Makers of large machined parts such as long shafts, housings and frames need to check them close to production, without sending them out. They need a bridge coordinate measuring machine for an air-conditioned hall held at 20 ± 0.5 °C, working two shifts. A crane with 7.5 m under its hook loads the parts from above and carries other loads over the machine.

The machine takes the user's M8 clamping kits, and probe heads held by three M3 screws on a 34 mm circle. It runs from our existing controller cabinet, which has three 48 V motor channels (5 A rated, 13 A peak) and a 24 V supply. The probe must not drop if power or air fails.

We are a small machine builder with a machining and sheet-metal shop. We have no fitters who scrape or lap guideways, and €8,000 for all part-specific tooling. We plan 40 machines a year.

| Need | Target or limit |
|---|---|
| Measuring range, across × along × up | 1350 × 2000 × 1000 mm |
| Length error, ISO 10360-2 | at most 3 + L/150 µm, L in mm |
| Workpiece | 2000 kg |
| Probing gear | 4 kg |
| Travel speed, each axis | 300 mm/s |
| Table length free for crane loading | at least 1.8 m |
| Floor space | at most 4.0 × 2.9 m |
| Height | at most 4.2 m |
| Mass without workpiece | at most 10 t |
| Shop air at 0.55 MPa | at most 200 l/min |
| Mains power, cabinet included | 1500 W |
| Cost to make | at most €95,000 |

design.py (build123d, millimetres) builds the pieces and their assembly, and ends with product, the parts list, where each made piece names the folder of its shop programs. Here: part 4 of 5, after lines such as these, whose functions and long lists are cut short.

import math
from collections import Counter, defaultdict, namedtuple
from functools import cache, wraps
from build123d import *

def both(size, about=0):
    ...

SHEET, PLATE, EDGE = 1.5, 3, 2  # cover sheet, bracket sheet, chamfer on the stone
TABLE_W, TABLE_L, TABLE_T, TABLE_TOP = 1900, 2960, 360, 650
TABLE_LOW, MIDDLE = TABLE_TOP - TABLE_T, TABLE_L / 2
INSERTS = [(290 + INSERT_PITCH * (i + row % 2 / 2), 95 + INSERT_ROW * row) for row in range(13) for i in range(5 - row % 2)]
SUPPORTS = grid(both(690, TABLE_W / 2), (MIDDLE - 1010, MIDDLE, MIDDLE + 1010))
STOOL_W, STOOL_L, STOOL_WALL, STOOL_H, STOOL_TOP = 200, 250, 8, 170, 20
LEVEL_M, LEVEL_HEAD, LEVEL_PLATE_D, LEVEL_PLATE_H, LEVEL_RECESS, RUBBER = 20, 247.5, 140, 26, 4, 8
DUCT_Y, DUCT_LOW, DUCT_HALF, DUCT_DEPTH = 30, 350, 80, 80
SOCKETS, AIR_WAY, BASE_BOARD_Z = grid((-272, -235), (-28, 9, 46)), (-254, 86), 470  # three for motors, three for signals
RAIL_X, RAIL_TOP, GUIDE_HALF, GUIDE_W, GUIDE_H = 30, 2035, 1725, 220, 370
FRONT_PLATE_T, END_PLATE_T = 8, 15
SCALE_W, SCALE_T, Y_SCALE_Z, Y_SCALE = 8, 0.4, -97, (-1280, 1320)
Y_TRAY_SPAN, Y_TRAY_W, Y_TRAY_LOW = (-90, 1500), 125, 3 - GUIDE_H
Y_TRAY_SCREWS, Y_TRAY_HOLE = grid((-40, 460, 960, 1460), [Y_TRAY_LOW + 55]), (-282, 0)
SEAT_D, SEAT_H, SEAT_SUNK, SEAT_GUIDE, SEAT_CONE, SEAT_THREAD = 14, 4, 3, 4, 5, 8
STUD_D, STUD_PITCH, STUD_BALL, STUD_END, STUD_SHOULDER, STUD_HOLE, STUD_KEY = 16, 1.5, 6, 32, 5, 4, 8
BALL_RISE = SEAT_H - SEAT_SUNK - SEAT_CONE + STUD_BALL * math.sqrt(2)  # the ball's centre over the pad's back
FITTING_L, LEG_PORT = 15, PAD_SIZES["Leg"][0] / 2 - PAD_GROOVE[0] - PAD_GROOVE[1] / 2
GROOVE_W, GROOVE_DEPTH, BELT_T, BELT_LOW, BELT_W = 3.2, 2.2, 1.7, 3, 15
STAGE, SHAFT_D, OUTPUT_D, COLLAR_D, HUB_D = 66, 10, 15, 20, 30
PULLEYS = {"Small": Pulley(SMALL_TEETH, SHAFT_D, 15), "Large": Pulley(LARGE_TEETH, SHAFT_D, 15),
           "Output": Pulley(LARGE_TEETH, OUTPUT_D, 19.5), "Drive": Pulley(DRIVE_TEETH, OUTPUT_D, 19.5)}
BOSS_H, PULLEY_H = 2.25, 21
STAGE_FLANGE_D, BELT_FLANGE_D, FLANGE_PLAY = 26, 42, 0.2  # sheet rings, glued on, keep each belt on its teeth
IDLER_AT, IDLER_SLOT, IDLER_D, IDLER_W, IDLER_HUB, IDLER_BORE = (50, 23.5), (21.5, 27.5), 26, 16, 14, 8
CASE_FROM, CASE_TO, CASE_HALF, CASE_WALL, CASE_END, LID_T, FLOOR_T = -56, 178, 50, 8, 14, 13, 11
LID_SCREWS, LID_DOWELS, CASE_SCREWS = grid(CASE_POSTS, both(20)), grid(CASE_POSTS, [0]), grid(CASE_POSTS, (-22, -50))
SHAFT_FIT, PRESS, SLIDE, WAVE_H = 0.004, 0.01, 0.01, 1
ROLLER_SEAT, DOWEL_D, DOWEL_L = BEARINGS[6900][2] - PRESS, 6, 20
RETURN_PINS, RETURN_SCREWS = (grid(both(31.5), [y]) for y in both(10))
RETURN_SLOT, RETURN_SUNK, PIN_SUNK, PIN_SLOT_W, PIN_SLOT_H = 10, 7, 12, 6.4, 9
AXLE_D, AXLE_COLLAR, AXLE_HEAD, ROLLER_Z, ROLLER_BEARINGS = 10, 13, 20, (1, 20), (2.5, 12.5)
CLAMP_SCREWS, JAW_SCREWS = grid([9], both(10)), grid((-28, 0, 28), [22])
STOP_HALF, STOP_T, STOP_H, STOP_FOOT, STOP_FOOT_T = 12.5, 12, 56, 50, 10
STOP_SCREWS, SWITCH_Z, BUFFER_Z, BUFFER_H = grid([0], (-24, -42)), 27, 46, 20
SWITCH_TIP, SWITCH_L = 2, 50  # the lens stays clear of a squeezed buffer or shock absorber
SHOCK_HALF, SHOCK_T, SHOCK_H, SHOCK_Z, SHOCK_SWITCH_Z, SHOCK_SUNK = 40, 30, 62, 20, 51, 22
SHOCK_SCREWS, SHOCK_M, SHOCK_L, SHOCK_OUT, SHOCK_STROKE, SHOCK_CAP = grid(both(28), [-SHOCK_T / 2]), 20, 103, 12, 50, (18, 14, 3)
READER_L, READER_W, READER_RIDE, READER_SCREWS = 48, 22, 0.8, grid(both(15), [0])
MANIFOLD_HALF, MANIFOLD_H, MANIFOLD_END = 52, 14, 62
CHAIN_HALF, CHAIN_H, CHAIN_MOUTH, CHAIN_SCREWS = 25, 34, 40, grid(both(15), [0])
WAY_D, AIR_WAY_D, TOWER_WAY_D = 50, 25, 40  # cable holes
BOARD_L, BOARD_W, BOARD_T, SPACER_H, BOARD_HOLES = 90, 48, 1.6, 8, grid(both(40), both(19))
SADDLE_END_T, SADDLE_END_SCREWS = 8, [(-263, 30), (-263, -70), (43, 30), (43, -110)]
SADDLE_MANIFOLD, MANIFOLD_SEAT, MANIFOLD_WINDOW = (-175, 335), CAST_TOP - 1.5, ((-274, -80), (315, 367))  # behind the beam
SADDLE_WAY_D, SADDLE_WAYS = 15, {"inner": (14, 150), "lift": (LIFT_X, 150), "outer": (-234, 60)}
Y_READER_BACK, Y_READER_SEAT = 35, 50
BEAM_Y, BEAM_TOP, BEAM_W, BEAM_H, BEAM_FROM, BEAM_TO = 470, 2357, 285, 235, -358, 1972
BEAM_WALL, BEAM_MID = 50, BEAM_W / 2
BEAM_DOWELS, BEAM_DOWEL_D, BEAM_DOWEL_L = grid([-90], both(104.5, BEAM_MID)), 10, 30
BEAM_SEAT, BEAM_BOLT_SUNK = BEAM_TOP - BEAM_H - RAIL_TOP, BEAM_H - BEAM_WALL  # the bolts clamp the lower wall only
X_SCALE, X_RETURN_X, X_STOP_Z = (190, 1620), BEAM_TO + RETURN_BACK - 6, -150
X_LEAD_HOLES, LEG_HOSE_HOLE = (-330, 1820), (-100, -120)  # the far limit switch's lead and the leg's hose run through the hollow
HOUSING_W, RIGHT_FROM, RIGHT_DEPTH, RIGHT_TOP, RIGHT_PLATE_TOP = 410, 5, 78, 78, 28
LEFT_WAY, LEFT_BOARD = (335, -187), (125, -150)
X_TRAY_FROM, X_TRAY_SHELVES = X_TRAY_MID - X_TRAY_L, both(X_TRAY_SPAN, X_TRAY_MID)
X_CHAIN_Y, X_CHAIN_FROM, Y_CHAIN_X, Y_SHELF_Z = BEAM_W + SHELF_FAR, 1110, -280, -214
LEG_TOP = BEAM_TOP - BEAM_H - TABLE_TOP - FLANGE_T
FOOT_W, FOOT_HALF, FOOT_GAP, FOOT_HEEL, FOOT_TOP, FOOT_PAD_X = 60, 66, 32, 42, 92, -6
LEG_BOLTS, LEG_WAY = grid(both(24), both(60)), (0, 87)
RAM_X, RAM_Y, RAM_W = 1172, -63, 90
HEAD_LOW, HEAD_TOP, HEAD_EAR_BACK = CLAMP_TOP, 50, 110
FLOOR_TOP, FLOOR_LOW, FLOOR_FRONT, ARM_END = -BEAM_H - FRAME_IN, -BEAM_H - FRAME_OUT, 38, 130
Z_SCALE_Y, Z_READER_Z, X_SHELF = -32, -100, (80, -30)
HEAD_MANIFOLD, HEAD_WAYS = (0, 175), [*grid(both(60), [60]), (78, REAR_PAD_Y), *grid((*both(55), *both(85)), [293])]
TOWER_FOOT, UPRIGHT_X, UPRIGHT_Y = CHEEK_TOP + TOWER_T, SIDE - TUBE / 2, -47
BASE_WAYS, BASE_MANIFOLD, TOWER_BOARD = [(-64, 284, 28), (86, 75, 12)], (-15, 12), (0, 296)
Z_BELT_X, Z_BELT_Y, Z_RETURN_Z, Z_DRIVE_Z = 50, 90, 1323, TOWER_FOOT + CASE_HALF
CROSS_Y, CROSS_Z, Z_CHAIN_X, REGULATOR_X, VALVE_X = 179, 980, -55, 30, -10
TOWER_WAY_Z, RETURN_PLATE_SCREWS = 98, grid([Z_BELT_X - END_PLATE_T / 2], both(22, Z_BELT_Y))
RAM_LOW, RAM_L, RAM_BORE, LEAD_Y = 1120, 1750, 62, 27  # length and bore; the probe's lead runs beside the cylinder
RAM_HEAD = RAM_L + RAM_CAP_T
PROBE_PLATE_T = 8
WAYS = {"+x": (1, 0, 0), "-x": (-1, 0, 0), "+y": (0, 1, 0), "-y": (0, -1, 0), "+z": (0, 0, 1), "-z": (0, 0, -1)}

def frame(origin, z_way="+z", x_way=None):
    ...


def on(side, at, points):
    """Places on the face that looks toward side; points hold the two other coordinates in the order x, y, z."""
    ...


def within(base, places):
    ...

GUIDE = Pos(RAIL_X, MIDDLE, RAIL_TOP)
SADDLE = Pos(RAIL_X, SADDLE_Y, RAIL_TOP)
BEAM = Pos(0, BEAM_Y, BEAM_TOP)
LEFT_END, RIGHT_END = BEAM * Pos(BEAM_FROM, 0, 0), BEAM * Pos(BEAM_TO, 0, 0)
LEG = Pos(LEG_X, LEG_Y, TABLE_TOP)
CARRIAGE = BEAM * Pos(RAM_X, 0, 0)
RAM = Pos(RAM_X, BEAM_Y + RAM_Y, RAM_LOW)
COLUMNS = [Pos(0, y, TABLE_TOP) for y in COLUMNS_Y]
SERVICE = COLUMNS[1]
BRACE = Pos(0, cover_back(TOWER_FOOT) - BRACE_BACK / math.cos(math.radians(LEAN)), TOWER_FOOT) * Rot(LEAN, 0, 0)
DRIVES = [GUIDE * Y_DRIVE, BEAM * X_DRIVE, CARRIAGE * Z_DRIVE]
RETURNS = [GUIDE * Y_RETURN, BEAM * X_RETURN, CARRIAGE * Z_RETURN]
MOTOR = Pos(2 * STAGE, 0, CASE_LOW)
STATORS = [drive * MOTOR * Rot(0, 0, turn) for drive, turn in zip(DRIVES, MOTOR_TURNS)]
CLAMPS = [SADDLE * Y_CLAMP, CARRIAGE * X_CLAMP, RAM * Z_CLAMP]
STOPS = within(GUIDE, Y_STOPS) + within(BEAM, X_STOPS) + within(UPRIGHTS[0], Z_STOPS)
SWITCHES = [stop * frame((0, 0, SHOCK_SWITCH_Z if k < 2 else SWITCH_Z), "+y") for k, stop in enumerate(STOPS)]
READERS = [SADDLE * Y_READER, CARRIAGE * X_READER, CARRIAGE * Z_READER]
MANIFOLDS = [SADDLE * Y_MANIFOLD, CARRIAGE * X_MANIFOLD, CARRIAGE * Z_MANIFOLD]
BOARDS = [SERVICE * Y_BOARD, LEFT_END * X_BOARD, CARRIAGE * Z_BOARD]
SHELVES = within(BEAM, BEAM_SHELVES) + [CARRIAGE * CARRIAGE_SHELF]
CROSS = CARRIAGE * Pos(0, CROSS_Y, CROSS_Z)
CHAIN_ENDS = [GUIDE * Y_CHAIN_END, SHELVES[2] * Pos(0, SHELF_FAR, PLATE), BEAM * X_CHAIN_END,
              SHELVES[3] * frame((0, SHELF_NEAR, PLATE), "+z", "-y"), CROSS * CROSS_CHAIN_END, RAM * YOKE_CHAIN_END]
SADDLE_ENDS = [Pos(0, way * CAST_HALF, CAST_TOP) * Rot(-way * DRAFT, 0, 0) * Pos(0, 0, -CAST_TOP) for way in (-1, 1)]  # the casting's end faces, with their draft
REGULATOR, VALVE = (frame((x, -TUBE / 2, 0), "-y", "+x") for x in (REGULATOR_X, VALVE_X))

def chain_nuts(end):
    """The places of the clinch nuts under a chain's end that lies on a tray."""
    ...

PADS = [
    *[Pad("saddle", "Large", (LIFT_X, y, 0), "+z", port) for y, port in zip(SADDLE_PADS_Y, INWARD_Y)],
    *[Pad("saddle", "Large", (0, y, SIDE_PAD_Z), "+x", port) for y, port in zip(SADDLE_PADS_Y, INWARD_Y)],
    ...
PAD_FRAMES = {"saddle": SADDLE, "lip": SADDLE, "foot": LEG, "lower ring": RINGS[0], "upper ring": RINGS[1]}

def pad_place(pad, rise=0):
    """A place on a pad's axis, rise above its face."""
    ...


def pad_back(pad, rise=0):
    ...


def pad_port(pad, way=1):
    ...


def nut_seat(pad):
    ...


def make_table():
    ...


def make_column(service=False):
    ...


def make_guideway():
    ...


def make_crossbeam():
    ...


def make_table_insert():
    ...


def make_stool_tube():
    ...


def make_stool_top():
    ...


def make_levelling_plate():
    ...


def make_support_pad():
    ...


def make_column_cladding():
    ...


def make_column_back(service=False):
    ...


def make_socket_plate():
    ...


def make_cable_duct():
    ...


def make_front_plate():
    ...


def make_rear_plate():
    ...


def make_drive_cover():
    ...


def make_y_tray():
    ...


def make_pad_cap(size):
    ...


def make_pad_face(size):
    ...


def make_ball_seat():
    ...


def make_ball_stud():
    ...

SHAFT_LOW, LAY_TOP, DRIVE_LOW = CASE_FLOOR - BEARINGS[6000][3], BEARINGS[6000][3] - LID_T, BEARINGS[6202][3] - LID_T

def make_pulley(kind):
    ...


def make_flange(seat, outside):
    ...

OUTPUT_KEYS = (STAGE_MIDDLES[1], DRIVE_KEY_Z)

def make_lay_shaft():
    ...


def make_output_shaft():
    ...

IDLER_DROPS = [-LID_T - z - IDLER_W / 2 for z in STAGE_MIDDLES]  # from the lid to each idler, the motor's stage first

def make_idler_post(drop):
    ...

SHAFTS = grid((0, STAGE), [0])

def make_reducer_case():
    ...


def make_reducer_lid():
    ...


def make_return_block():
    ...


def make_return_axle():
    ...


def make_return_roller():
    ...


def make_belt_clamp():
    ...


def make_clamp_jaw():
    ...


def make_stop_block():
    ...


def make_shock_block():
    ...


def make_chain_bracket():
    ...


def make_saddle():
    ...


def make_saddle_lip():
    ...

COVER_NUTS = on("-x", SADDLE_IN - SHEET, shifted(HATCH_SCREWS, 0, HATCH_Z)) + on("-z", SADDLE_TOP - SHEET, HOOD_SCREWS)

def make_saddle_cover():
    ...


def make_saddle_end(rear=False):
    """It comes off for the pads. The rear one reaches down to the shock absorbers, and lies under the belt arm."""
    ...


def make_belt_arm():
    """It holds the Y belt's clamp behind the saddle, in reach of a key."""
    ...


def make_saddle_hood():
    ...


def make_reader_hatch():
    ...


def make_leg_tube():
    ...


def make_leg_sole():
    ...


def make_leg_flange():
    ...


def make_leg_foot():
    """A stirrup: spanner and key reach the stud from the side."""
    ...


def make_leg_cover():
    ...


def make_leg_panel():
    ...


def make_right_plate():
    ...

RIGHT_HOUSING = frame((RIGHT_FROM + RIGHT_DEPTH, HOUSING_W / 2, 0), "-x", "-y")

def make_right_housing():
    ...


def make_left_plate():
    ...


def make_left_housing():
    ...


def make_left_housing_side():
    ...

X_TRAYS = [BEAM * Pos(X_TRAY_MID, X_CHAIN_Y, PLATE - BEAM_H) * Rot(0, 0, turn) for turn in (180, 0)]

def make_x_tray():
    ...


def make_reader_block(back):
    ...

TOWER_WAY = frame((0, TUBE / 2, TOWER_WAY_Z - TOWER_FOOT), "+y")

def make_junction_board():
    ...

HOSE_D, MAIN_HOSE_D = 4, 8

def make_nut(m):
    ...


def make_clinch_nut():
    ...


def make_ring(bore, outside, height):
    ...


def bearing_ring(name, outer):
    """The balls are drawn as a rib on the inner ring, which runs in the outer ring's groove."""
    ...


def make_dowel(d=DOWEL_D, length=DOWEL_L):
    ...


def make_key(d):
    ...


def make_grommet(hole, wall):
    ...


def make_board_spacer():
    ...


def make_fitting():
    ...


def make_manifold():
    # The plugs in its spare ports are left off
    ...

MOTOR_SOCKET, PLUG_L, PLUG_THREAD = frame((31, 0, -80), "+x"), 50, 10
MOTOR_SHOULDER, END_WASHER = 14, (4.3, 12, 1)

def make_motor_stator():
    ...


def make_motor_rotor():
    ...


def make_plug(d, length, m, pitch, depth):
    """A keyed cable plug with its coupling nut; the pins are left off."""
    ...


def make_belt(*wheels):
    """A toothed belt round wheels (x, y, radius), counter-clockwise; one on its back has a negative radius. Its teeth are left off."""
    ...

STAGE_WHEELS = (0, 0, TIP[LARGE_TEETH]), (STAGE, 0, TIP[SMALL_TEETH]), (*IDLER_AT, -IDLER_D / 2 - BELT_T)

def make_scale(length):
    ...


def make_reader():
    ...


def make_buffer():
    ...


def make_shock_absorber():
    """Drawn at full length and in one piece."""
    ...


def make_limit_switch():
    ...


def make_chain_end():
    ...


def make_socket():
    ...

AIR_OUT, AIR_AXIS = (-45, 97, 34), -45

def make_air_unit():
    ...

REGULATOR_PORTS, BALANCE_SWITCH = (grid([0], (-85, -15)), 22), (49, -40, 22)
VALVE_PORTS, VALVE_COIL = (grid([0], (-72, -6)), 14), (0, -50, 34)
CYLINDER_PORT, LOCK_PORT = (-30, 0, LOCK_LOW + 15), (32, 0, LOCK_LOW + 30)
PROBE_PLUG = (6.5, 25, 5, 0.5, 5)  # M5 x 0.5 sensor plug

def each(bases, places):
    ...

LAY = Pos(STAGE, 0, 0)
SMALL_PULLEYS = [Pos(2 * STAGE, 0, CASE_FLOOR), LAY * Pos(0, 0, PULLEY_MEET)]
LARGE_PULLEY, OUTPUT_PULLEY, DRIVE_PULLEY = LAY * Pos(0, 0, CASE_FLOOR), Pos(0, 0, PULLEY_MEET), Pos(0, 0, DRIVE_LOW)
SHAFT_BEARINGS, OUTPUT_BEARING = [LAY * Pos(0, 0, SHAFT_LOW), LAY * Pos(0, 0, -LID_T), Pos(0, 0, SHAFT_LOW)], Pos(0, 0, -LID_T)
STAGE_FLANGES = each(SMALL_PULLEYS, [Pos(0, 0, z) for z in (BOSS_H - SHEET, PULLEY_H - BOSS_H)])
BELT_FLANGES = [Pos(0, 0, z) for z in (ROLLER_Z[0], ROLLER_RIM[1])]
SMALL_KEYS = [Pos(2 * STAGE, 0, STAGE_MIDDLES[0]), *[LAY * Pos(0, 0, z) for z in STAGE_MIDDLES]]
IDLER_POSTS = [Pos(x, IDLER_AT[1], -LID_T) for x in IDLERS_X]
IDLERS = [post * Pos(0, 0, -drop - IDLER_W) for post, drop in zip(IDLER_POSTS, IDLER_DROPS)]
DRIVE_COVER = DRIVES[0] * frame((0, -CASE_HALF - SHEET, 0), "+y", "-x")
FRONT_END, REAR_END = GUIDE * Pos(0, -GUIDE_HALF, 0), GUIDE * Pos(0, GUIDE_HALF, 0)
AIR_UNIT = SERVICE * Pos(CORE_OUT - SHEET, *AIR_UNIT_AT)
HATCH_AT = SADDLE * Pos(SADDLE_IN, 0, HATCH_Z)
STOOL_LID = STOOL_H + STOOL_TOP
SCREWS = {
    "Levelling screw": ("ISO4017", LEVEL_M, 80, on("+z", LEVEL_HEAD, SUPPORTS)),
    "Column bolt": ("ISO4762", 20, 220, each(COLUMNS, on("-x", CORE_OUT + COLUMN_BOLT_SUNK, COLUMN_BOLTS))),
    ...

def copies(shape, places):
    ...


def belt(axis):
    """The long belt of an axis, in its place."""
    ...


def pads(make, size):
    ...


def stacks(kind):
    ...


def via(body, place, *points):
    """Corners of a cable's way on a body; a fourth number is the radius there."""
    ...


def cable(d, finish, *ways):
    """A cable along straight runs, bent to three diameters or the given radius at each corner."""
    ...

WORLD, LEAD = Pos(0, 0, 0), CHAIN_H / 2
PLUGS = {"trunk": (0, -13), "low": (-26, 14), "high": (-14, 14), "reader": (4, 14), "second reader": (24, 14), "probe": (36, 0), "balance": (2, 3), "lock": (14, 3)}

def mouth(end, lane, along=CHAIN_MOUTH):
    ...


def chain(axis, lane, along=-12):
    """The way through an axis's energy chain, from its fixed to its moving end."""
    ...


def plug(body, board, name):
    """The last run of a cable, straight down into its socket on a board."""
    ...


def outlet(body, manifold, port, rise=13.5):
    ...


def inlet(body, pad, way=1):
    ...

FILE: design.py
def wiring():
    air, power, signal = "#2a6fd0 plastic", "#e07820 rubber", "grey rubber"
    tray_x, tray_z, way_y, way_z = RAIL_X + Y_TRAY_HOLE[0], RAIL_TOP + Y_TRAY_LOW + SHEET + LEAD, BEAM_Y + LEFT_WAY[0], BEAM_TOP + LEFT_WAY[1]
    housing_x, chain_z = BEAM_FROM - END_PLATE_T - 48, mouth(1, 0).Z

    def socket(k):
        x, y = SOCKETS[k]
        past_board = [(x, y, DUCT_LOW + 45), (x - 45, y - 12, DUCT_LOW + 90), (x - 45, y - 12, DUCT_LOW + 260)] if k > 2 else [(x, y, DUCT_LOW + 260)]
        return via("frame", SERVICE, (x, y, DUCT_LOW + 18), *past_board)

    def duct(lane):
        return via("frame", WORLD, (tray_x + lane, MIDDLE, tray_z - 250), (tray_x + lane, MIDDLE, tray_z))

    def to_housing(lane):
        return via("bridge", WORLD, (Y_CHAIN_X + lane, way_y + lane / 2, chain_z), (housing_x, way_y + lane / 2, way_z))

    def to_x_tray(lane):
        return via("bridge", WORLD, (Y_CHAIN_X + lane, way_y - 15, chain_z), (-195, way_y - 15, chain_z), (X_TRAY_FROM, mouth(2, lane).Y, mouth(2, lane).Z))

    def to_tower(lane):
        y, z = mouth(3, lane).Y - BEAM_Y, mouth(3, lane).Z - BEAM_TOP
        return via("carriage", CARRIAGE, (lane, y, z), (lane, y, TOWER_WAY_Z), (lane, BASE_WAYS[0][1] + 12, TOWER_WAY_Z))

    def up_base(dx, dy, z):
        return via("carriage", CARRIAGE, *[(BASE_WAYS[0][0] + dx, BASE_WAYS[0][1] + dy, height) for height in (TOWER_WAY_Z, z)])

    def over_motor(x, name):
        return via("carriage", CARRIAGE, (x, 165, 250), (TOWER_BOARD[0] + PLUGS[name][0], 290, 250)) + plug("carriage", 2, name)

    def motor(body, axis, drop=0):
        """The last runs to a motor's plug, from below it by drop."""
        return via(body, STATORS[axis] * MOTOR_SOCKET, *[(0, -drop, PLUG_L + 24)] * bool(drop), (0, 0, PLUG_L + 24), (0, 0, PLUG_L))

    def tail(body, stop):
        return via(body, SWITCHES[stop], (0, 0, SWITCH_TIP - SWITCH_L), (0, 0, SWITCH_TIP - SWITCH_L - 13))

    def down_tower(x, name):
        return via("carriage", CARRIAGE, (x, 130, CROSS_Z - 130), (x, 200, 500), (TOWER_BOARD[0] + PLUGS[name][0], 290, 250)) + plug("carriage", 2, name)

    def lead(body, reader, *corners):
        return via(body, READERS[reader], (READER_L / 2, 0, 10), *corners)

    def over_z_chain(lane):
        top = mouth(4, lane, -55) - CARRIAGE.position
        return via("carriage", CARRIAGE, (top.X, 110, top.Z), tuple(top))

    def over_yoke(lane, z):
        return via("ram", RAM, (mouth(5, -lane).X - RAM_X, mouth(5, 0).Y - BEAM_Y - RAM_Y, z))

    runs = [
        # The three energy chains, each drawn as two sleeves round its lines; the combs in their ends and the ties along fixed runs are left off
        *[cable(28, "black plastic", chain(axis, lane, CHAIN_MOUTH + 1)) for axis in range(3) for lane in both(11)],
        # Motors
        cable(7, power, socket(0), duct(14), via("frame", WORLD, (tray_x + 25, MIDDLE + 200, tray_z), (tray_x + 25, 3245, tray_z)), motor("frame", 0, 130)),
        cable(7, power, socket(1), duct(-14), chain(0, -14), to_housing(-14), motor("bridge", 1, 45)),
        cable(7, power, socket(2), duct(0), chain(0, 7), to_x_tray(7), chain(1, 7), to_tower(-8), up_base(-4, 0, Z_DRIVE_Z + 105), motor("carriage", 2)),
        # Trunks to the junction boards
        cable(7, signal, via("frame", SERVICE, (*SOCKETS[3], DUCT_LOW + 18), (*SOCKETS[3], DUCT_LOW + 50)), plug("frame", 0, "trunk")),
        cable(7, signal, socket(4), duct(-7), chain(0, -7), to_housing(-7), via("bridge", WORLD, (housing_x, BEAM_Y + LEFT_BOARD[0], way_z - 25)), plug("bridge", 1, "trunk")),
        cable(7, signal, socket(5), duct(7), chain(0, 14), to_x_tray(14), chain(1, 14), to_tower(0), up_base(4, 0, TOWER_FOOT + 48), plug("carriage", 2, "trunk")),
        # Limit switches
        *[cable(4, signal, tail("frame", k), via("frame", SWITCHES[k], (way * 70, 0, SWITCH_TIP - SWITCH_L - 13)),
                via("frame", WORLD, (-210, MIDDLE + way * 60, 1820), (tray_x, MIDDLE + way * 15, 1760), (tray_x - 10, MIDDLE + way * 15, 1250)), plug("frame", 0, name))
          for k, way, name in ((0, -1, "low"), (1, 1, "high"))],
        cable(4, signal, tail("bridge", 2), via("bridge", WORLD, (-290, way_y - 22, BEAM_TOP + X_STOP_Z), (-330, way_y, way_z + 12), (housing_x, way_y, way_z + 12)), plug("bridge", 1, "low")),
        cable(4, signal, tail("bridge", 3)[:1], via("bridge", BEAM, *[(X_LEAD_HOLES[k], y, X_STOP_Z) for k, y in ((1, BEAM_W + SWITCH_Z), (1, 205), (0, 205), (0, BEAM_W + SWITCH_Z))]),
              via("bridge", WORLD, (-330, way_y + 12, way_z + 8), (housing_x, way_y + 12, way_z + 8)), plug("bridge", 1, "high")),
        cable(4, signal, tail("carriage", 4), via("carriage", CARRIAGE, (-UPRIGHT_X, 165, 170)), over_motor(-UPRIGHT_X, "low")),
        cable(4, signal, tail("carriage", 5), via("carriage", CARRIAGE, (-UPRIGHT_X, 85, 1340), (-UPRIGHT_X, 85, 250)), over_motor(-UPRIGHT_X + 6, "high")),
        # Solenoid valve and pressure switch
        cable(4, signal, via("frame", AIR_UNIT, (AIR_AXIS, 60, 19), (AIR_AXIS, 60, 60)), via("frame", SERVICE, (AIR_WAY[0] - 6, AIR_WAY[1], DUCT_LOW - 40),
              (AIR_WAY[0] - 6, AIR_WAY[1], BASE_BOARD_Z - 20)), plug("frame", 0, "probe")),
        # Balance switch and lock valve
        cable(4, signal, via("carriage", CROSS * REGULATOR, BALANCE_SWITCH, (BALANCE_SWITCH[0] + 14, *BALANCE_SWITCH[1:]), (BALANCE_SWITCH[0] + 14, -95, 34)), down_tower(10, "balance")),
        cable(4, signal, via("carriage", CROSS * VALVE, VALVE_COIL), down_tower(VALVE_X, "lock")),
        # Readers
        cable(4, signal, lead("bridge", 0), via("bridge", SADDLE, (*SADDLE_WAYS["inner"], Y_SCALE_Z), (*SADDLE_WAYS["inner"], 72), (-60, 240, 72), (-60, 240, 135)),
              via("bridge", WORLD, (housing_x, way_y - 8, way_z)), plug("bridge", 1, "reader")),
        cable(4, signal, lead("carriage", 1), via("carriage", CARRIAGE, (92, BEAM_MID, FLOOR_TOP + 10), (92, 295, FLOOR_TOP + 10), (92, 295, 0), (*HEAD_WAYS[-1], 24), (*HEAD_WAYS[-1], TOWER_WAY_Z)),
              up_base(0, 8, TOWER_FOOT + 48), plug("carriage", 2, "reader")),
        cable(4, signal, lead("carriage", 2), via("carriage", CARRIAGE, (-58, RAM_Y + Z_SCALE_Y, 195), (-74, -20, 156), (-85, 40, 156), (-85, 165, 156)),
              over_motor(-85, "second reader")),
        # Probe
        cable(4, signal, plug("carriage", 2, "probe")[::-1], via("carriage", CARRIAGE, (0, 280, 260), (-15, 150, 300), (-15, 110, 400), (-15, 110, CROSS_Z + 55)), over_z_chain(-12), chain(2, -12),
              over_yoke(-12, RAM_HEAD + 80), via("ram", RAM, (0, 60, RAM_HEAD + 80), (0, LEAD_Y, RAM_HEAD + 50), (0, LEAD_Y, 200), (0, 0, 80), (0, 0, PROBE_PLUG[1] - PROBE_PLATE_T))),
        # Main air line: air unit, saddle, carriage, tower
        cable(MAIN_HOSE_D, air, via("frame", AIR_UNIT, AIR_OUT, (*AIR_OUT[:2], 70)), via("frame", SERVICE, (*AIR_WAY, DUCT_LOW - 40), (*AIR_WAY, DUCT_LOW + 260)), duct(0), chain(0, 0),
              via("bridge", SADDLE, (Y_CHAIN_X - RAIL_X, 237, 128), (-255, 232, 128)), via("bridge", MANIFOLDS[0], (-90, 0, 75), (-90, 0, 7), (-MANIFOLD_END, 0, 7))),
        cable(MAIN_HOSE_D, air, via("bridge", MANIFOLDS[0], (MANIFOLD_END, 0, 7), (90, 0, 7), (90, 0, 90)), via("bridge", SADDLE, (-20, 292, 140)),
              via("bridge", WORLD, (90, mouth(2, 0).Y, mouth(2, 0).Z)), chain(1, 0), to_tower(8),
              via("carriage", MANIFOLDS[1], (-90, 55, 30), (-90, 0, 7), (-MANIFOLD_END, 0, 7))),
        cable(MAIN_HOSE_D, air, via("carriage", MANIFOLDS[1], (MANIFOLD_END, 0, 7), (90, 0, 7)), via("carriage", CARRIAGE, (*BASE_WAYS[1][:2], HEAD_TOP + 7), (*BASE_WAYS[1][:2], 190)),
              via("carriage", MANIFOLDS[2], (105, 0, 7), (MANIFOLD_END, 0, 7))),
        cable(MAIN_HOSE_D, air, via("carriage", MANIFOLDS[2], (-MANIFOLD_END, 0, 7), (-88, 0, 7)), via("carriage", CARRIAGE, (-104, 70, 160), (-104, 178, 160), (-104, 178, 300), (REGULATOR_X, 178, 340)),
              via("carriage", CROSS * REGULATOR, (0, -200, REGULATOR_PORTS[1]), (*REGULATOR_PORTS[0][0], REGULATOR_PORTS[1]))),
        cable(MAIN_HOSE_D, air, via("carriage", CROSS * REGULATOR, (*REGULATOR_PORTS[0][1], REGULATOR_PORTS[1]), (0, 55, REGULATOR_PORTS[1])), over_z_chain(0)[1:], chain(2, 0),
              over_yoke(0, RAM_HEAD + 70), via("ram", RAM, (*CYLINDER_PORT[:2], RAM_HEAD + 70), CYLINDER_PORT)),
        # Rod lock, through its valve
        cable(HOSE_D, air, outlet("carriage", 2, 3, 18), via("carriage", CARRIAGE, (-22, 40, 165), (-22, 150, 165), (-22, 150, 300), (VALVE_X, 150, 400)),
              via("carriage", CROSS * VALVE, (*VALVE_PORTS[0][0], VALVE_PORTS[1]))),
        cable(HOSE_D, air, via("carriage", CROSS * VALVE, (*VALVE_PORTS[0][1], VALVE_PORTS[1]), (0, 55, VALVE_PORTS[1])), over_z_chain(12)[1:], chain(2, 12),
              over_yoke(12, LOCK_PORT[2]), via("ram", RAM, (50, 50, LOCK_PORT[2]), (50, 0, LOCK_PORT[2]), LOCK_PORT)),
        # The leg's pad, through the hollow beam
        cable(HOSE_D, air, outlet("bridge", 0, 9, BEAM_TOP + LEG_HOSE_HOLE[1] - RAIL_TOP - MANIFOLD_SEAT - MANIFOLD_H),
              via("bridge", BEAM, (LEG_HOSE_HOLE[0], 205, LEG_HOSE_HOLE[1])),
              via("bridge", LEG, (-200, 62, LEG_TOP + 110), (*LEG_WAY, LEG_TOP + 110), (*LEG_WAY, FOOT_TOP - 5), (FOOT_PAD_X, LEG_PORT, 60)),
              inlet("bridge", next(pad for pad in PADS if pad.host == "foot"))),
    ]
    saddle_pads = [pad for pad in PADS if pad.host in ("saddle", "lip")]
    for pad, port, hole in zip(saddle_pads, (2, 3, 4, 5, 0, 1, 6, 7), ("lift", "lift", "inner", "inner", "outer", "outer", "inner", "inner")):
        x, _, z = inlet("bridge", pad)[0][1] - SADDLE.position
        (hx, hy), top = SADDLE_WAYS[hole], MANIFOLD_SEAT + MANIFOLD_H + 13.5
        hy += math.copysign(3, pad.at[1])
        round_boss, under = [(-180, 200, top), (-180, 110, top)] * (hole == "outer"), [(x, hy, z)] * (pad.host == "lip")
        runs.append(cable(HOSE_D, air, outlet("bridge", 0, port), via("bridge", SADDLE, *round_boss, (hx, hy, top), (hx, hy, z), *under), inlet("bridge", pad)))
    beam_pads = [pad for pad in PADS if pad.host in ("head", "lugs", "back", "floor")]
    for pad, port, hole in zip(beam_pads, (3, 6, 9, 2, 7, 1, 8, 0), (0, 1, 2, 0, 1, 3, 4, 5)):
        x, y, z = inlet("carriage", pad)[0][1] - CARRIAGE.position
        hx, hy = HEAD_WAYS[hole]
        below = {"head": [(hx, hy, z), *[(math.copysign(130, x), y, z)] * (hole < 2)], "back": [],
                 "lugs": [(hx, hy + 3, 12), (math.copysign(150, x), 18, 12), (math.copysign(150, x), y, 12), (math.copysign(150, x), y, z)],
                 "floor": [(hx, hy, 20), (-92, 295, 0), (-92, 295, z), (-92, y, z)]}[pad.host]
        runs.append(cable(HOSE_D, air, outlet("carriage", 1, port, 22), via("carriage", CARRIAGE, (hx, hy, HEAD_TOP + MANIFOLD_H + 22), *below), inlet("carriage", pad)))
    rings = [[pad for pad in PADS if pad.host == host] for host in ("lower ring", "upper ring")]
    for lower, upper, port in zip(*rings, (0, 9, 4, 7, 1, 8)):
        x, y, _ = inlet("carriage", upper)[0][1] - CARRIAGE.position
        top, beside = TOWER_FOOT + MANIFOLD_H + 30, math.copysign(RAM_W / 2 + 10, x)
        round_ram = {"-y": [(beside, -5, top), (beside, y, top)], "+y": []}.get(upper.side, [(x, -5, top)])
        runs.append(cable(HOSE_D, air, outlet("carriage", 2, port, 30), via("carriage", CARRIAGE, *round_ram, (x, y, top)), inlet("carriage", upper)))
        runs.append(cable(HOSE_D, air, inlet("carriage", upper, -1), inlet("carriage", lower)))
    return runs


# ---------------------------------------------------------------- order of assembly
TAKEN, BODIES, JOINS = Counter(), defaultdict(list, frame=[]), []
AXES, CARRIERS, SLIDES = "YXZ", ("frame", "bridge", "carriage"), ("bridge", "carriage", "ram")


def take(body, name, count=1, first=None):
    """The next copies of a piece, which from now on belong to a body."""
    first = first or TAKEN[name] + 1
    TAKEN[name] += count
    names = [f"{name}-{first + k}" for k in range(count)]
    BODIES[body] += names
    return names


def direction(side, place=WORLD):
    return [round(c, 4) for c in (place * Pos(*WAYS[side])).position - place.position]


def come(names, side=None, travel=60, place=WORLD):
    return {"put": names} | ({"from": direction(side, place), "travel": travel} if side else {})


def put(body, name, count=1, side=None, travel=60, place=WORLD, first=None):
    return come(take(body, name, count, first), side, travel, place)


def drive_in(body, name, count, first=None, sunk=0):
    """Screws go in along their axes."""
    names = take(body, name, count, first)
    _, m, length, places = SCREWS[name]
    return come(names, "+z", length + 2 * m + 40 + sunk, places[int(names[0].rpartition("-")[2]) - 1])


def group(name, steps, side=None, travel=60, place=WORLD, path=None):
    step = {"put": ["@" + name], "path": path} if path else come(["@" + name], side, travel, place)
    return [{"group": name, "steps": steps}, step]


def last(name, back=0):
    return f"{name}-{TAKEN[name] - back}"


def join(kind, a, *others):
    JOINS.extend([a, b, kind] for b in others)
    return []


def fit_pads(body, host, leave=None):
    """Each pad is built on the bench, laid on its stud and caught by its screw."""
    steps = []
    for k, pad in enumerate(PADS, 1):
        if pad.host != host:
            continue
        place, number = pad_place(pad), 1 + sum(p.size == pad.size for p in PADS[:k - 1])
        bench = [put(body, f"{pad.size} pad cap", first=number), put(body, f"{pad.size} pad face", 1, "-z", 20, place, number)]
        join("glue", *(step["put"][0] for step in bench))
        bench.append(put(body, "Hose fitting", 1, "+z", 30, pad_port(pad)))
        bench += [drive_in(body, "Port plug", 1)] if host == "lower ring" else []
        bench += [put(body, "Link fitting", 1, "-x", 30, place)] if host == "upper ring" else []
        bench += [put(body, name, 1, "+z", 20, place) for name in [f"{pad.stack} disc springs"] * bool(pad.stack) + ["Ball seat"]]
        away = [[c * 14 for c in direction("-z", place)], [c * 260 for c in WAYS[leave]] if leave else [c * 60 for c in direction("-z", place)]]
        steps += [put(body, name, 1, "+z", 70, place) for name in ("Ball stud", "Stud nut")]
        steps += group(f"pad {k}", bench, path=away) + [put(body, "Wave washer", 1, "+z", 70, place), drive_in(body, "Pad screw", 1)]
    return steps


def fit_bearing(inner_body, outer_body, name, side, place):
    return come(take(inner_body, f"{name} inner ring") + take(outer_body, f"{name} outer ring"), side, 90, place)


def flanged(body, wheel, flange, sides, place):
    """A toothed wheel on the bench, with its flanges glued on."""
    steps = [put(body, wheel)] + [put(body, flange, 1, side, 30, place) for side in sides]
    join("glue", *(step["put"][0] for step in steps))
    return steps


def reducer(axis):
    fixed, place = CARRIERS[axis], DRIVES[axis]
    motor, lay, output = (f"{AXES[axis]} {name}" for name in ("motor", "lay shaft", "output shaft"))

    def small_pulley(body):
        return group(f"{body} pulley", flanged(body, "Small pulley", "Stage flange", ("-z", "+z"), place), "+z", 50, place)

    steps = [put(fixed, "Reducer case"), put(fixed, "Bearing spring", 2, "+z", 60, place)]
    steps += group(motor, [come(take(fixed, "Motor stator") + take(motor, "Motor rotor")), put(motor, "Key", 1, "+x", 20, place), *small_pulley(motor),
                           put(motor, "Motor shaft washer", 1, "+z", 20, place), drive_in(motor, "Motor shaft screw", 1)], "-z", 60, place)
    steps += [drive_in(fixed, "Motor screw", 4)]
    steps += group(lay, [put(lay, "Lay shaft"), put(lay, "Key", 2, "+x", 20, place), put(lay, "Large pulley", 1, "-z", 50, place), *small_pulley(lay),
                         *[fit_bearing(lay, fixed, "Shaft bearing", side, place) for side in ("-z", "+z")]], "+z", 80, place)
    steps += [put(fixed, "Stage belt") | {"in_place": "wound"}]
    steps += group(output, [put(output, "Output shaft"), put(output, "Output key", 1, "+x", 20, place), put(output, "Output pulley", 1, "+z", 80, place),
                            fit_bearing(output, fixed, "Shaft bearing", "-z", place), fit_bearing(output, fixed, "Output bearing", "+z", place)], "+z", 80, place)
    steps += [put(fixed, "Stage belt") | {"in_place": "wound"}, put(fixed, "Lid dowel", 2, "+z", 60, place)]
    join("press", last("Reducer case"), *steps[-1]["put"])
    lid = [put(fixed, "Reducer lid")]
    for k, post in enumerate(("Long idler post", "Short idler post"), 1):
        idler = f"{AXES[axis]} idler {k}"
        lid += group(idler, [put(fixed, post), come(take(fixed, "Idler hub") + take(idler, "Idler roller"), "-z", 30, place)], "-z", 30, place)
        lid += [drive_in(fixed, "Idler screw", 1)]
        join("press", last(post), last("Idler hub"))
    steps += group(f"{AXES[axis]} lid", lid, "+z", 80, place) + [drive_in(fixed, "Lid screw", 4), put(output, "Output key", 1, "+x", 20, place)]
    steps += group(f"{output} pulley", flanged(output, "Drive pulley", "Belt flange", ("-z", "+z"), place), "+z", 50, place)
    join("press", last("Lay shaft"), *(last("Shaft bearing inner ring", k) for k in (1, 2)))
    join("press", last("Output shaft"), last("Shaft bearing inner ring"), last("Output bearing inner ring"))
    return steps + [drive_in(output, "Drive pulley screw", 1)]


def motor_plug(axis):
    return put(CARRIERS[axis], "Motor plug", 1, "+z", 30, STATORS[axis] * MOTOR_SOCKET)


def belt_return(axis, base):
    fixed, place, roller = CARRIERS[axis], RETURNS[axis], f"{AXES[axis]} return roller"
    pins = put(fixed, "Return pin", 2, "+z", 30, place)
    join("glue", base, *pins["put"])
    steps = [put(fixed, "Return block"), drive_in(fixed, "Tension screw", 2), put(fixed, "Return axle", 1, "-z", 50, place)]
    steps += group(roller, flanged(roller, "Return roller", "Belt flange", ("-z", "+z"), place)
                   + [fit_bearing(fixed, roller, "Roller bearing", side, place) for side in ("-z", "+z")], "-z", 50, place)
    join("press", last("Return axle"), last("Return block"))
    join("glue", last("Return axle"), *(last("Roller bearing inner ring", k) for k in (0, 1)))
    join("press", last("Return roller"), *(last("Roller bearing outer ring", k) for k in (0, 1)))
    return [pins, *group(f"{AXES[axis]} return", steps, "+z", 60, place), drive_in(fixed, "Return screw", 2)]


def belt_clamp(axis, screw):
    return [put(SLIDES[axis], "Belt clamp", 1, "-z", 60, CLAMPS[axis]), drive_in(SLIDES[axis], screw, 2)]


def thread_belt(axis):
    """The belt is threaded, and the jaw comes in between its strands and is shut on its two ends."""
    moves = [[("-x", 14), ("+z", 60)], [("-x", 10), ("+y", 220), ("+z", 80)], [("-x", 10), ("+z", 100)]][axis]
    path = [[c * length for c in direction(side, CLAMPS[axis])] for side, length in moves]
    return [put(CARRIERS[axis], f"{AXES[axis]} belt") | {"in_place": "threaded"}, put(SLIDES[axis], "Clamp jaw") | {"path": path},
            drive_in(SLIDES[axis], "Jaw screw", len(JAW_SCREWS))]


def end_stops(axis):
    steps, body = [], CARRIERS[axis]
    for place in STOPS[2 * axis:2 * axis + 2]:
        name, screw = (("Shock block", "Shock block screw"), ("Stop block", "Stop screw"), ("Stop block", "Z stop screw"))[axis]
        steps += [put(body, name, 1, "+z", 80, place), drive_in(body, screw, 2), put(body, "Limit switch", 1, "+y", 55, place), put(body, "Switch nut", 1, "-y", 40, place)]
        steps += [put(body, "Buffer", 1, "+y", 55, place)] if axis else [put(body, name, 1, "+y", 100, place) for name in ("Shock absorber", "Shock nut")]
    return steps


def dowels(side, *seats):
    """The carriage's next dowels, each driven through its sliding hole and into a piece of seats."""
    step = put("carriage", "Carriage dowel", len(seats), side)
    for name, seat in zip(step["put"], seats):
        join("press", name, seat)
    return step


def board(axis):
    body, place = CARRIERS[axis], BOARDS[axis]
    return [put(body, "Board spacer", 4, "+z", 40, place), put(body, "Junction board", 1, "+z", 40, place), drive_in(body, "Board screw", 4)]


def manifold(k, body):
    return [put(body, "Manifold", 1, "+z", 60, MANIFOLDS[k]), drive_in(body, "Manifold screw", 2)]


def chain_end(k, body):
    return [put(body, "Chain end", 1, "+z", 50, CHAIN_ENDS[k], k + 1), drive_in(body, "Chain end screw", 2, 2 * k + 1)]


def bracket(k, body):
    return [put(body, "Chain bracket", 1, "+y", 120, first=k + 1), drive_in(body, "Bracket screw", 2, 2 * k + 1)]


def welded(body, name, *others):
    """A weldment: its first piece, then (piece, side) for the rest."""
    steps = [put(body, name)] + [put(body, other, 1, side) for other, side in others]
    join("weld", *(step["put"][0] for step in steps))
    return steps


def clinch(body, sheet, *lots):
    """Clinch nuts, pressed into the last copy of a sheet piece: (side, count) for each lot."""
    steps = [put(body, "Clinch nut", count, side, 20) for side, count in lots]
    join("press", last(sheet), *(name for step in steps for name in step["put"]))
    return steps


def base_steps():
    f, steps = "frame", []
    for k in range(len(SUPPORTS)):
        stool = welded(f, "Stool tube", ("Stool top", "+z"))
        stool += [put(f, "Levelling nut", 1, "+z"), drive_in(f, "Levelling screw", 1), put(f, "Levelling plate", 1, "+z"), put(f, "Support pad", 1, "+z")]
        steps += group(f"support {k + 1}", stool, "+z" if k else None, 400)
        join("glue", last("Support pad"), last("Levelling plate"))
        join("rests", last("Levelling plate"), last("Levelling screw"))
        join("rests", "Table-1", last("Support pad"))
    steps += [put(f, "Table", 1, "+z", 400), put(f, "Table insert", len(INSERTS), "+z")]
    join("glue", "Table-1", *steps[-1]["put"])
    steps += [come(take(f, "Column", 2) + take(f, "Service column"), "-x", 300), drive_in(f, "Column bolt", 12),
              come(take(f, "Column back", 2) + take(f, "Service back"), "-x", 300), put(f, "Column cladding", 3, "+z", 1400),
              drive_in(f, "Cladding screw", 9), drive_in(f, "Cladding screw", 6)]
    steps += group("sockets", [put(f, "Socket plate"), put(f, "Motor socket", 3, "-z"), put(f, "Signal socket", 3, "-z"), put(f, "Socket nut", 6, "+z", 200),
                               put(f, "Duct grommet", 1, "-z")], "-x", 100) + board(0)
    steps += [put(f, "Cable duct", 1, "-x", 120), drive_in(f, "Duct screw", 4), put(f, "Air unit", 1, "-x", 120), drive_in(f, "Air unit screw", 2),
              put(f, "Guideway", 1, "+z", 400), drive_in(f, "Guideway bolt", 6), drive_in(f, "Sling plug", 3), put(f, "Y scale", 1, "+x")]
    join("glue", "Y scale-1", "Guideway-1")
    return steps


def y_axis_steps():
    f, b = "frame", "bridge"
    saddle = [put(b, "Saddle"), put(b, "Beam dowel", 2, "+z"), *fit_pads(b, "saddle", "-z")]
    join("press", "Saddle-1", *saddle[1]["put"])
    saddle += [put(b, name, 1, "-z", 120) for name in ("Y reader block", "Reader")] + [drive_in(b, "Y reader screw", 2), *manifold(0, b)]
    saddle += group("lip", [put(b, "Saddle lip"), *fit_pads(b, "lip")], "-z", 80) + [drive_in(b, "Lip screw", 6)]
    saddle += group("saddle cover", [put(b, "Saddle cover"), *clinch(b, "Saddle cover", ("-x", 4), ("-z", 2))], "+z", 300)
    for name, side in (("Saddle end", "-y"), ("Rear saddle end", "+y")):
        saddle += [put(b, name, 1, side), drive_in(b, "Saddle end screw", 4)]
    saddle += [put(b, "Belt arm", 1, "+y"), drive_in(b, "Belt arm screw", 2), *belt_clamp(0, "Y clamp screw")]
    saddle += [drive_in(b, "Saddle cover screw", 4), put(b, "Reader hatch", 1, "+x"), drive_in(b, "Hatch screw", 4)]
    steps = group("saddle", saddle, "-y", 1300) + [put(f, "Front plate", 1, "-y"), drive_in(f, "Front plate screw", 4)]
    steps += group("Y drive", reducer(0) + [put(f, "Rear plate", 1, "-y"), drive_in(f, "Case screw", 4)], "+y", 150) + [drive_in(f, "End plate screw", 4)]
    steps += belt_return(0, "Guideway-1") + [*thread_belt(0), motor_plug(0), put(f, "Drive cover", 1, "+y", 130), drive_in(f, "Drive cover screw", 2)]
    steps += end_stops(0) + group("Y tray", [put(f, "Y tray"), *clinch(f, "Y tray", ("-z", 2))], "-x", 150)
    return steps + [drive_in(f, "Y tray screw", 4), put(f, "Tray grommet", 1, "+z"), *chain_end(0, f)]


def x_axis_steps():
    b, c = "bridge", "carriage"
    stud, nut, *pad, washer, screw = fit_pads(b, "foot")
    leg = welded(b, "Leg tube", ("Leg flange", "+z"), ("Leg sole", "-z")) + group("foot", [put(b, "Leg foot"), stud, nut], "-z", 80)
    leg += [drive_in(b, "Foot screw", 4), put(b, "Leg cover", 1, "-z", 1500), *pad, *({"put": step["put"], "path": [[0, 0, 48], [-120, 0, 0]]} for step in (washer, screw))]
    leg += [put(b, "Leg panel", 1, "-x"), drive_in(b, "Leg cover screw", 6)]
    head = [put(c, "Carriage head"), *fit_pads(c, "head"), put(c, "Pad lug", 2, "-y"), dowels("+z", "Pad lug-2", "Pad lug-2", "Pad lug-1", "Pad lug-1"),
            drive_in(c, "Carriage bolt", 6), *fit_pads(c, "lugs", "-z"), *belt_clamp(1, "Clamp screw"), *manifold(1, c)]
    back = [put(c, "Carriage back"), *fit_pads(c, "back"), *bracket(3, c), *chain_end(3, c)]
    floor = [put(c, "Carriage floor"), *fit_pads(c, "floor"), put(c, "Reader", 1, "+z"), drive_in(c, "Reader screw", 2)]
    carriage = [put(c, "Left cheek"), put(c, "Reader block", 1, "+x"), put(c, "Reader", 1, "+x"), drive_in(c, "Z reader screw", 2)]
    for host in ("lower ring", "upper ring"):
        carriage += group(host, [put(c, "Guide ring"), *fit_pads(c, host, "+z")], "+x", 250)
    rings = ["Guide ring-1"] * 2 + ["Guide ring-2"] * 2
    carriage += [put(c, "Right cheek", 1, "+x"), dowels("+x", *rings), dowels("-x", *rings), drive_in(c, "Cheek bolt", 8), drive_in(c, "Cheek bolt", 8)]
    carriage += group("head", head, "+y", 420) + [dowels("-z", *["Left cheek-1"] * 2, *["Right cheek-1"] * 2), drive_in(c, "Carriage bolt", 6)]
    carriage += group("back", back, "+y", 100) + [dowels("+z", *["Carriage back-1"] * 2), drive_in(c, "Carriage bolt", 4)]
    carriage += group("floor", floor, "-z", 120) + [dowels("-z", *["Carriage back-1"] * 2), drive_in(c, "Carriage bolt", 4)]
    carriage += [drive_in(c, "Cheek bolt", 2), drive_in(c, "Cheek bolt", 2)]
    for side in ("+x", "-x"):
        carriage += [put(c, "Side cover", 1, side, 230), drive_in(c, "Side cover screw", 5)]
    beam = [put(b, "Crossbeam"), put(b, "X scale", 1, "-z"), *group("carriage", carriage, "+x", 1200), *group("leg", leg, "-z"), drive_in(b, "Leg bolt", 4, sunk=BEAM_BOLT_SUNK)]
    join("glue", "X scale-1", "Crossbeam-1")
    steps = group("beam", beam, "+z", 400) + [drive_in(b, "Saddle bolt", 4, sunk=BEAM_BOLT_SUNK)]
    steps += group("X drive", reducer(1) + [put(b, "Left plate", 1, "+x"), drive_in(b, "Case screw", 4), put(b, "Housing grommet", 1, "+x"), *board(1)], "-x", 150) + [drive_in(b, "End plate screw", 4)]
    steps += belt_return(1, "Crossbeam-1") + [*thread_belt(1), motor_plug(1), put(b, "Right plate", 1, "+x"), drive_in(b, "End plate screw", 4), *end_stops(1)]
    for side in ("+x", "-x"):
        steps += group(f"ear {side}", welded(c, "Ear cover", ("Ear end", side)), side, 230) + [drive_in(c, "Ear screw", 4)]
    steps += [step for k in range(3) for step in bracket(k, b)] + chain_end(1, b) + group("X tray", welded(b, "X tray", ("X tray", "+x")) + clinch(b, "X tray", ("-z", 2)), "+y", 150)
    steps += [drive_in(b, "X tray screw", 4), *chain_end(2, b)]
    steps += [put(b, "Saddle hood", 1, "+y", 220), drive_in(b, "Hood screw", 2)]
    steps += group("left housing", welded(b, "Left housing", ("Left housing side", "-y"), ("Left housing side", "+y")), "-x", 200)
    return steps + [put(b, "Right housing", 1, "+x", 100), *[drive_in(b, "Housing screw", count) for count in (3, 3, 2, 2, 2)]]


def z_axis_steps():
    c, r = "carriage", "ram"
    tower = [put(c, "Tower base"), put(c, "Upright", 2, "+z", 100), put(c, "Brace", 2, "+z", 100), put(c, "Cross tube", 1, "+y"), put(c, "Tower top", 1, "+z")]
    for name in ("Upright-1", "Upright-2", "Brace-1", "Brace-2"):
        join("weld", name, "Tower base-1", "Tower top-1", *["Cross tube-1"] * name.startswith("Brace"))
    tower += [put(c, "Stop pad", 2, "+y")]
    join("weld", "Upright-1", *tower[-1]["put"])
    tower += group("Z drive", reducer(2), "-x", 260) + [drive_in(c, "Case screw", 4), motor_plug(2)]
    tower += group("Z return plate", [put(c, "Return plate"), *belt_return(2, "Return plate-1")], "-y", 300) + [drive_in(c, "Return plate screw", 2), *end_stops(2)]
    tower += manifold(2, c) + board(2) + chain_end(4, c) + [put(c, "Balance regulator", 1, "-y", 400), drive_in(c, "Regulator screw", 2)]
    tower += [put(c, "Lock valve", 1, "-y", 400), drive_in(c, "Valve screw", 2)]
    steps = group("tower", tower, "+z", 200) + [drive_in(c, "Tower base screw", 3), drive_in(c, "Tower base screw", 3)]
    ram = [put(r, "Ram"), put(r, "Z scale", 1, "-x"), put(r, "Ram cap", 1, "+z"), drive_in(r, "Ram cap screw", 4),
           come(take(r, "Cylinder barrel") + take(c, "Cylinder rod"), "+z", 1150), drive_in(r, "Cylinder screw", 4), put(r, "Rod lock", 1, "+z", 950)]
    join("glue", "Z scale-1", "Ram-1")
    steps += group("ram", ram, "+z", 2700) + [put(c, name, 1, "+z", 100) for name in ("Rod washer", "Damping ring", "Rod hanger")] + [drive_in(c, "Hanger screw", 4)]
    steps += [put(c, name, 1, "+z", 100) for name in ("Damping ring", "Rod washer", "Rod nut")]
    steps += group("yoke", [put(r, "Ram yoke"), *belt_clamp(2, "Z clamp screw"), *chain_end(5, r)], "-x", 260) + [drive_in(r, "Yoke screw", 2)]
    steps += [*thread_belt(2), *group("tower front", welded(c, "Tower front", ("Tower lid", "+z"), ("Tower floor", "-z")), "-y", 350)]
    steps += [drive_in(c, "Tower screw", 2), drive_in(c, "Tower screw", 2), *group("tower back", [put(c, "Tower back"), put(c, "Tower grommet", 1, "+y", 30, BRACE)], "+y", 120)]
    for side in ("+x", "-x"):
        steps += [put(c, "Tower side", 1, side, 100), drive_in(c, "Tower screw", 8)]
    probe = [come(take(r, "Head body") + take("head fork", "Head fork") + take("head swivel", "Head swivel")), put(r, "Probe plate", 1, "+z"), drive_in(r, "Probe head screw", 3)]
    probe += [put(r, "Probe plug", 1, "+z", 30)]  # its lead hangs out of the ram's end
    steps += group("probe head", probe, "-z") + [drive_in(r, "Probe plate screw", 4), put("head swivel", "Probe module", 1, "-z"), put("head swivel", "Stylus", 1, "-z")]
    return steps


def table_steps():
    f = "frame"
    steps = [put(f, name, 1, "+z", 100) for name in ("Sphere post", "Reference sphere", "Box fixture")] + [put(f, "Vee block", 2, "+z"), put(f, "Workpiece", 1, "+z")]
    for name in ("Vee block-1", "Vee block-2"):
        join("rests", name, "Box fixture-1")
        join("rests", "Workpiece-1", name)
    join("rests", "Box fixture-1", "Table-1")
    for body, screw, count in (("Small jack", "Small jack screw", 5), ("Large jack", "Tall jack screw", 1), ("Large jack", "Large jack screw", 3)):
        for _ in range(count):
            steps += [put(f, body, 1, "+x", 150), put(f, screw, 1, "+z", 150)]
            join("rests", last(body), "Table-1")
            join("rests", last(screw), last(body))
    return steps


if __name__ == "__main__":
    assembly = Compound(children=[
        WORLD * make_table(),  # Table-1
        *copies(make_table_insert(), on("+z", TABLE_TOP - 0.3, INSERTS)),  # Table insert
        *copies(make_stool_tube(), on("+z", 0, SUPPORTS)),  # Stool tube
        *copies(make_stool_top(), on("+z", STOOL_H, SUPPORTS)),  # Stool top
        *copies(make_nut(LEVEL_M), on("+z", STOOL_LID, SUPPORTS)),  # Levelling nut
        *copies(make_levelling_plate(), on("+z", TABLE_LOW - RUBBER - LEVEL_PLATE_H, SUPPORTS)),  # Levelling plate
        *copies(make_support_pad(), on("+z", TABLE_LOW - RUBBER, SUPPORTS)),  # Support pad
        *copies(make_column(), COLUMNS[::2]),  # Column
        SERVICE * make_column(True),  # Service column-1
        *copies(make_column_back(), COLUMNS[::2]),  # Column back
        SERVICE * make_column_back(True),  # Service back-1
        *copies(make_column_cladding(), COLUMNS),  # Column cladding
        SERVICE * make_socket_plate(),  # Socket plate-1
        *copies(make_socket(), within(SERVICE, on("-z", DUCT_LOW, SOCKETS[:3]))),  # Motor socket
        *copies(make_socket(), within(SERVICE, on("-z", DUCT_LOW, SOCKETS[3:]))),  # Signal socket
        *copies(make_nut(20), within(SERVICE, on("+z", DUCT_LOW + SHEET, SOCKETS))),  # Socket nut
        SERVICE * Pos(*AIR_WAY, DUCT_LOW) * make_grommet(AIR_WAY_D, SHEET),  # Duct grommet-1
        GUIDE * Pos(*Y_TRAY_HOLE, Y_TRAY_LOW) * make_grommet(WAY_D, SHEET),  # Tray grommet-1
        LEFT_END * frame((0, *LEFT_WAY), "-x") * make_grommet(WAY_D, END_PLATE_T),  # Housing grommet-1
        CARRIAGE * BRACE * TOWER_WAY * make_grommet(TOWER_WAY_D, SHEET),  # Tower grommet-1
        SERVICE * make_cable_duct(),  # Cable duct-1
        AIR_UNIT * make_air_unit(),  # Air unit-1
        GUIDE * make_guideway(),  # Guideway-1
        GUIDE * frame((0, Y_SCALE[0] + 0.5, Y_SCALE_Z), "+x", "+y") * make_scale(Y_SCALE[1] - Y_SCALE[0]),  # Y scale-1
        FRONT_END * make_front_plate(),  # Front plate-1
        REAR_END * make_rear_plate(),  # Rear plate-1
        DRIVE_COVER * make_drive_cover(),  # Drive cover-1
        GUIDE * make_y_tray(),  # Y tray-1
        *pads(make_pad_cap, "Leg"),  # Leg pad cap
        *pads(make_pad_cap, "Large"),  # Large pad cap
        *pads(make_pad_cap, "Medium"),  # Medium pad cap
        *pads(make_pad_cap, "Wide"),  # Wide pad cap
        *pads(make_pad_cap, "Small"),  # Small pad cap
        *pads(make_pad_face, "Leg"),  # Leg pad face
        *pads(make_pad_face, "Large"),  # Large pad face
        *pads(make_pad_face, "Medium"),  # Medium pad face
        *pads(make_pad_face, "Wide"),  # Wide pad face
        *pads(make_pad_face, "Small"),  # Small pad face
        *stacks("Side"),  # Side disc springs
        *stacks("Pad"),  # Pad disc springs
        *stacks("Ram"),  # Ram disc springs
        *copies(make_ball_seat(), [pad_back(pad, -SEAT_SUNK) for pad in PADS]),  # Ball seat

        *copies(make_ball_stud(), [pad_back(pad, BALL_RISE) for pad in PADS]),  # Ball stud
        *copies(make_nut(STUD_D), [PAD_FRAMES.get(pad.host, CARRIAGE) * nut_seat(pad) for pad in PADS]),  # Stud nut
        *copies(make_ring(3.2, 7, 0.5), [pad_back(pad, BALL_RISE + STUD_SHOULDER) for pad in PADS]),  # Wave washer
        *copies(make_fitting(), [pad_port(pad) for pad in PADS]),  # Hose fitting
        *copies(make_fitting(), [pad_port(pad, -1) for pad in PADS if pad.host == "upper ring"]),  # Link fitting
        *copies(make_manifold(), MANIFOLDS),  # Manifold
        *copies(make_reducer_case(), DRIVES),  # Reducer case
        *copies(make_reducer_lid(), DRIVES),  # Reducer lid
        *copies(make_dowel(), each(DRIVES, on("+z", -LID_T - DOWEL_L / 2, LID_DOWELS))),  # Lid dowel
        *copies(make_motor_stator(), STATORS),  # Motor stator
        *copies(make_motor_rotor(), each(DRIVES, [MOTOR])),  # Motor rotor
        *copies(make_plug(20, PLUG_L, 16, 0.75, PLUG_THREAD), each(STATORS, [MOTOR_SOCKET])),  # Motor plug
        *copies(make_ring(*END_WASHER), each(DRIVES, [SMALL_PULLEYS[0] * Pos(0, 0, PULLEY_H)])),  # Motor shaft washer
        *copies(make_lay_shaft(), each(DRIVES, [LAY])),  # Lay shaft
        *copies(make_output_shaft(), DRIVES),  # Output shaft
        *copies(make_key(SHAFT_D), each(DRIVES, SMALL_KEYS)),  # Key
        *copies(make_key(OUTPUT_D), each(DRIVES, [Pos(0, 0, z) for z in OUTPUT_KEYS])),  # Output key
        *copies(make_pulley("Small"), each(DRIVES, SMALL_PULLEYS)),  # Small pulley
        *copies(make_pulley("Large"), each(DRIVES, [LARGE_PULLEY])),  # Large pulley
        *copies(make_pulley("Output"), each(DRIVES, [OUTPUT_PULLEY])),  # Output pulley
        *copies(make_pulley("Drive"), each(DRIVES, [DRIVE_PULLEY])),  # Drive pulley
        *copies(make_flange(PULLEYS["Small"].boss, STAGE_FLANGE_D), each(DRIVES, STAGE_FLANGES)),  # Stage flange
        *copies(make_flange(HUB_D, BELT_FLANGE_D), each([place for pair in zip(DRIVES, RETURNS) for place in pair], BELT_FLANGES)),  # Belt flange
        *copies(bearing_ring(6000, False), each(DRIVES, SHAFT_BEARINGS)),  # Shaft bearing inner ring
        *copies(bearing_ring(6000, True), each(DRIVES, SHAFT_BEARINGS)),  # Shaft bearing outer ring
        *copies(bearing_ring(6202, False), each(DRIVES, [OUTPUT_BEARING])),  # Output bearing inner ring
        *copies(bearing_ring(6202, True), each(DRIVES, [OUTPUT_BEARING])),  # Output bearing outer ring
        *copies(make_ring(20.5, 25.8, WAVE_H), each(DRIVES, on("+z", SHAFT_LOW - WAVE_H, SHAFTS))),  # Bearing spring
        *copies(make_idler_post(IDLER_DROPS[0]), each(DRIVES, IDLER_POSTS[:1])),  # Long idler post
        *copies(make_idler_post(IDLER_DROPS[1]), each(DRIVES, IDLER_POSTS[1:])),  # Short idler post
        *copies(make_ring(IDLER_BORE, IDLER_HUB, IDLER_W), each(DRIVES, IDLERS)),  # Idler hub
        *copies(make_ring(IDLER_HUB + 0.1, IDLER_D, IDLER_W), each(DRIVES, IDLERS)),  # Idler roller
        *copies(make_belt(*STAGE_WHEELS), each(each(DRIVES, (LARGE_PULLEY, OUTPUT_PULLEY)), [Pos(0, 0, (PULLEY_H - BELT_W) / 2)])),  # Stage belt
        belt(0),  # Y belt-1
        belt(1),  # X belt-1
        belt(2),  # Z belt-1
        *copies(make_return_block(), RETURNS),  # Return block
        *copies(make_dowel(), each(RETURNS, on("+z", -PIN_SUNK, RETURN_PINS))),  # Return pin
        *copies(make_return_axle(), RETURNS),  # Return axle
        *copies(make_return_roller(), RETURNS),  # Return roller
        *copies(bearing_ring(6900, False), each(RETURNS, [Pos(0, 0, z) for z in ROLLER_BEARINGS])),  # Roller bearing inner ring
        *copies(bearing_ring(6900, True), each(RETURNS, [Pos(0, 0, z) for z in ROLLER_BEARINGS])),  # Roller bearing outer ring
        *copies(make_belt_clamp(), CLAMPS),  # Belt clamp
        *copies(make_clamp_jaw(), CLAMPS),  # Clamp jaw
        *copies(make_shock_block(), STOPS[:2]),  # Shock block
        *copies(make_shock_absorber(), each(STOPS[:2], on("+y", 0, [(0, SHOCK_Z)]))),  # Shock absorber
        *copies(make_nut(SHOCK_M), each(STOPS[:2], on("+y", 0, [(0, SHOCK_Z)]))),  # Shock nut
        *copies(make_stop_block(), STOPS[2:]),  # Stop block
        *copies(make_buffer(), each(STOPS[2:], on("+y", 0, [(0, BUFFER_Z)]))),  # Buffer
        *copies(make_limit_switch(), SWITCHES),  # Limit switch
        *copies(make_nut(12), each(SWITCHES[:2], on("-z", -SHOCK_T, [(0, 0)])) + each(SWITCHES[2:], on("-z", -STOP_T, [(0, 0)]))),  # Switch nut
        *copies(make_reader(), READERS),  # Reader
        *copies(make_chain_bracket(), SHELVES),  # Chain bracket
        *copies(make_chain_end(), CHAIN_ENDS),  # Chain end
        *copies(make_board_spacer(), each(BOARDS, on("+z", 0, BOARD_HOLES))),  # Board spacer
        *copies(make_junction_board(), each(BOARDS, [Pos(0, 0, SPACER_H)])),  # Junction board
        SADDLE * make_saddle(),  # Saddle-1
        SADDLE * make_saddle_lip(),  # Saddle lip-1
        SADDLE * make_saddle_cover(),  # Saddle cover-1
        SADDLE * SADDLE_ENDS[0] * Pos(0, -SADDLE_END_T, 0) * make_saddle_end(),  # Saddle end-1
        SADDLE * SADDLE_ENDS[1] * make_saddle_end(True),  # Rear saddle end-1
        SADDLE * make_belt_arm(),  # Belt arm-1
        READERS[0] * make_reader_block(Y_READER_BACK),  # Y reader block-1
        *copies(make_dowel(BEAM_DOWEL_D, BEAM_DOWEL_L), within(BEAM, on("+z", -BEAM_H - BEAM_DOWEL_L / 2, BEAM_DOWELS))),  # Beam dowel
        *copies(make_clinch_nut(), within(SADDLE, COVER_NUTS) + chain_nuts(CHAIN_ENDS[0]) + chain_nuts(CHAIN_ENDS[2])),  # Clinch nut
        SADDLE * make_saddle_hood(),  # Saddle hood-1
        HATCH_AT * make_reader_hatch(),  # Reader hatch-1
        BEAM * make_crossbeam(),  # Crossbeam-1
        BEAM * frame((X_SCALE[0] + 0.5, BEAM_MID, -BEAM_H), "-z", "+x") * make_scale(X_SCALE[1] - X_SCALE[0]),  # X scale-1
        LEG * make_leg_tube(),  # Leg tube-1
        LEG * Pos(0, 0, LEG_TOP) * make_leg_flange(),  # Leg flange-1
        LEG * make_leg_sole(),  # Leg sole-1
        LEG * make_leg_foot(),  # Leg foot-1
        LEG * make_leg_cover(),  # Leg cover-1
        LEG * make_leg_panel(),  # Leg panel-1
        LEFT_END * make_left_plate(),  # Left plate-1
        LEFT_END * make_left_housing(),  # Left housing-1
        *copies(make_left_housing_side(), [LEFT_END * Pos(0, y, 0) for y in (0, HOUSING_W - SHEET)]),  # Left housing side
        RIGHT_END * make_right_plate(),  # Right plate-1
        RIGHT_END * RIGHT_HOUSING * make_right_housing(),  # Right housing-1
        *copies(make_x_tray(), X_TRAYS),  # X tray
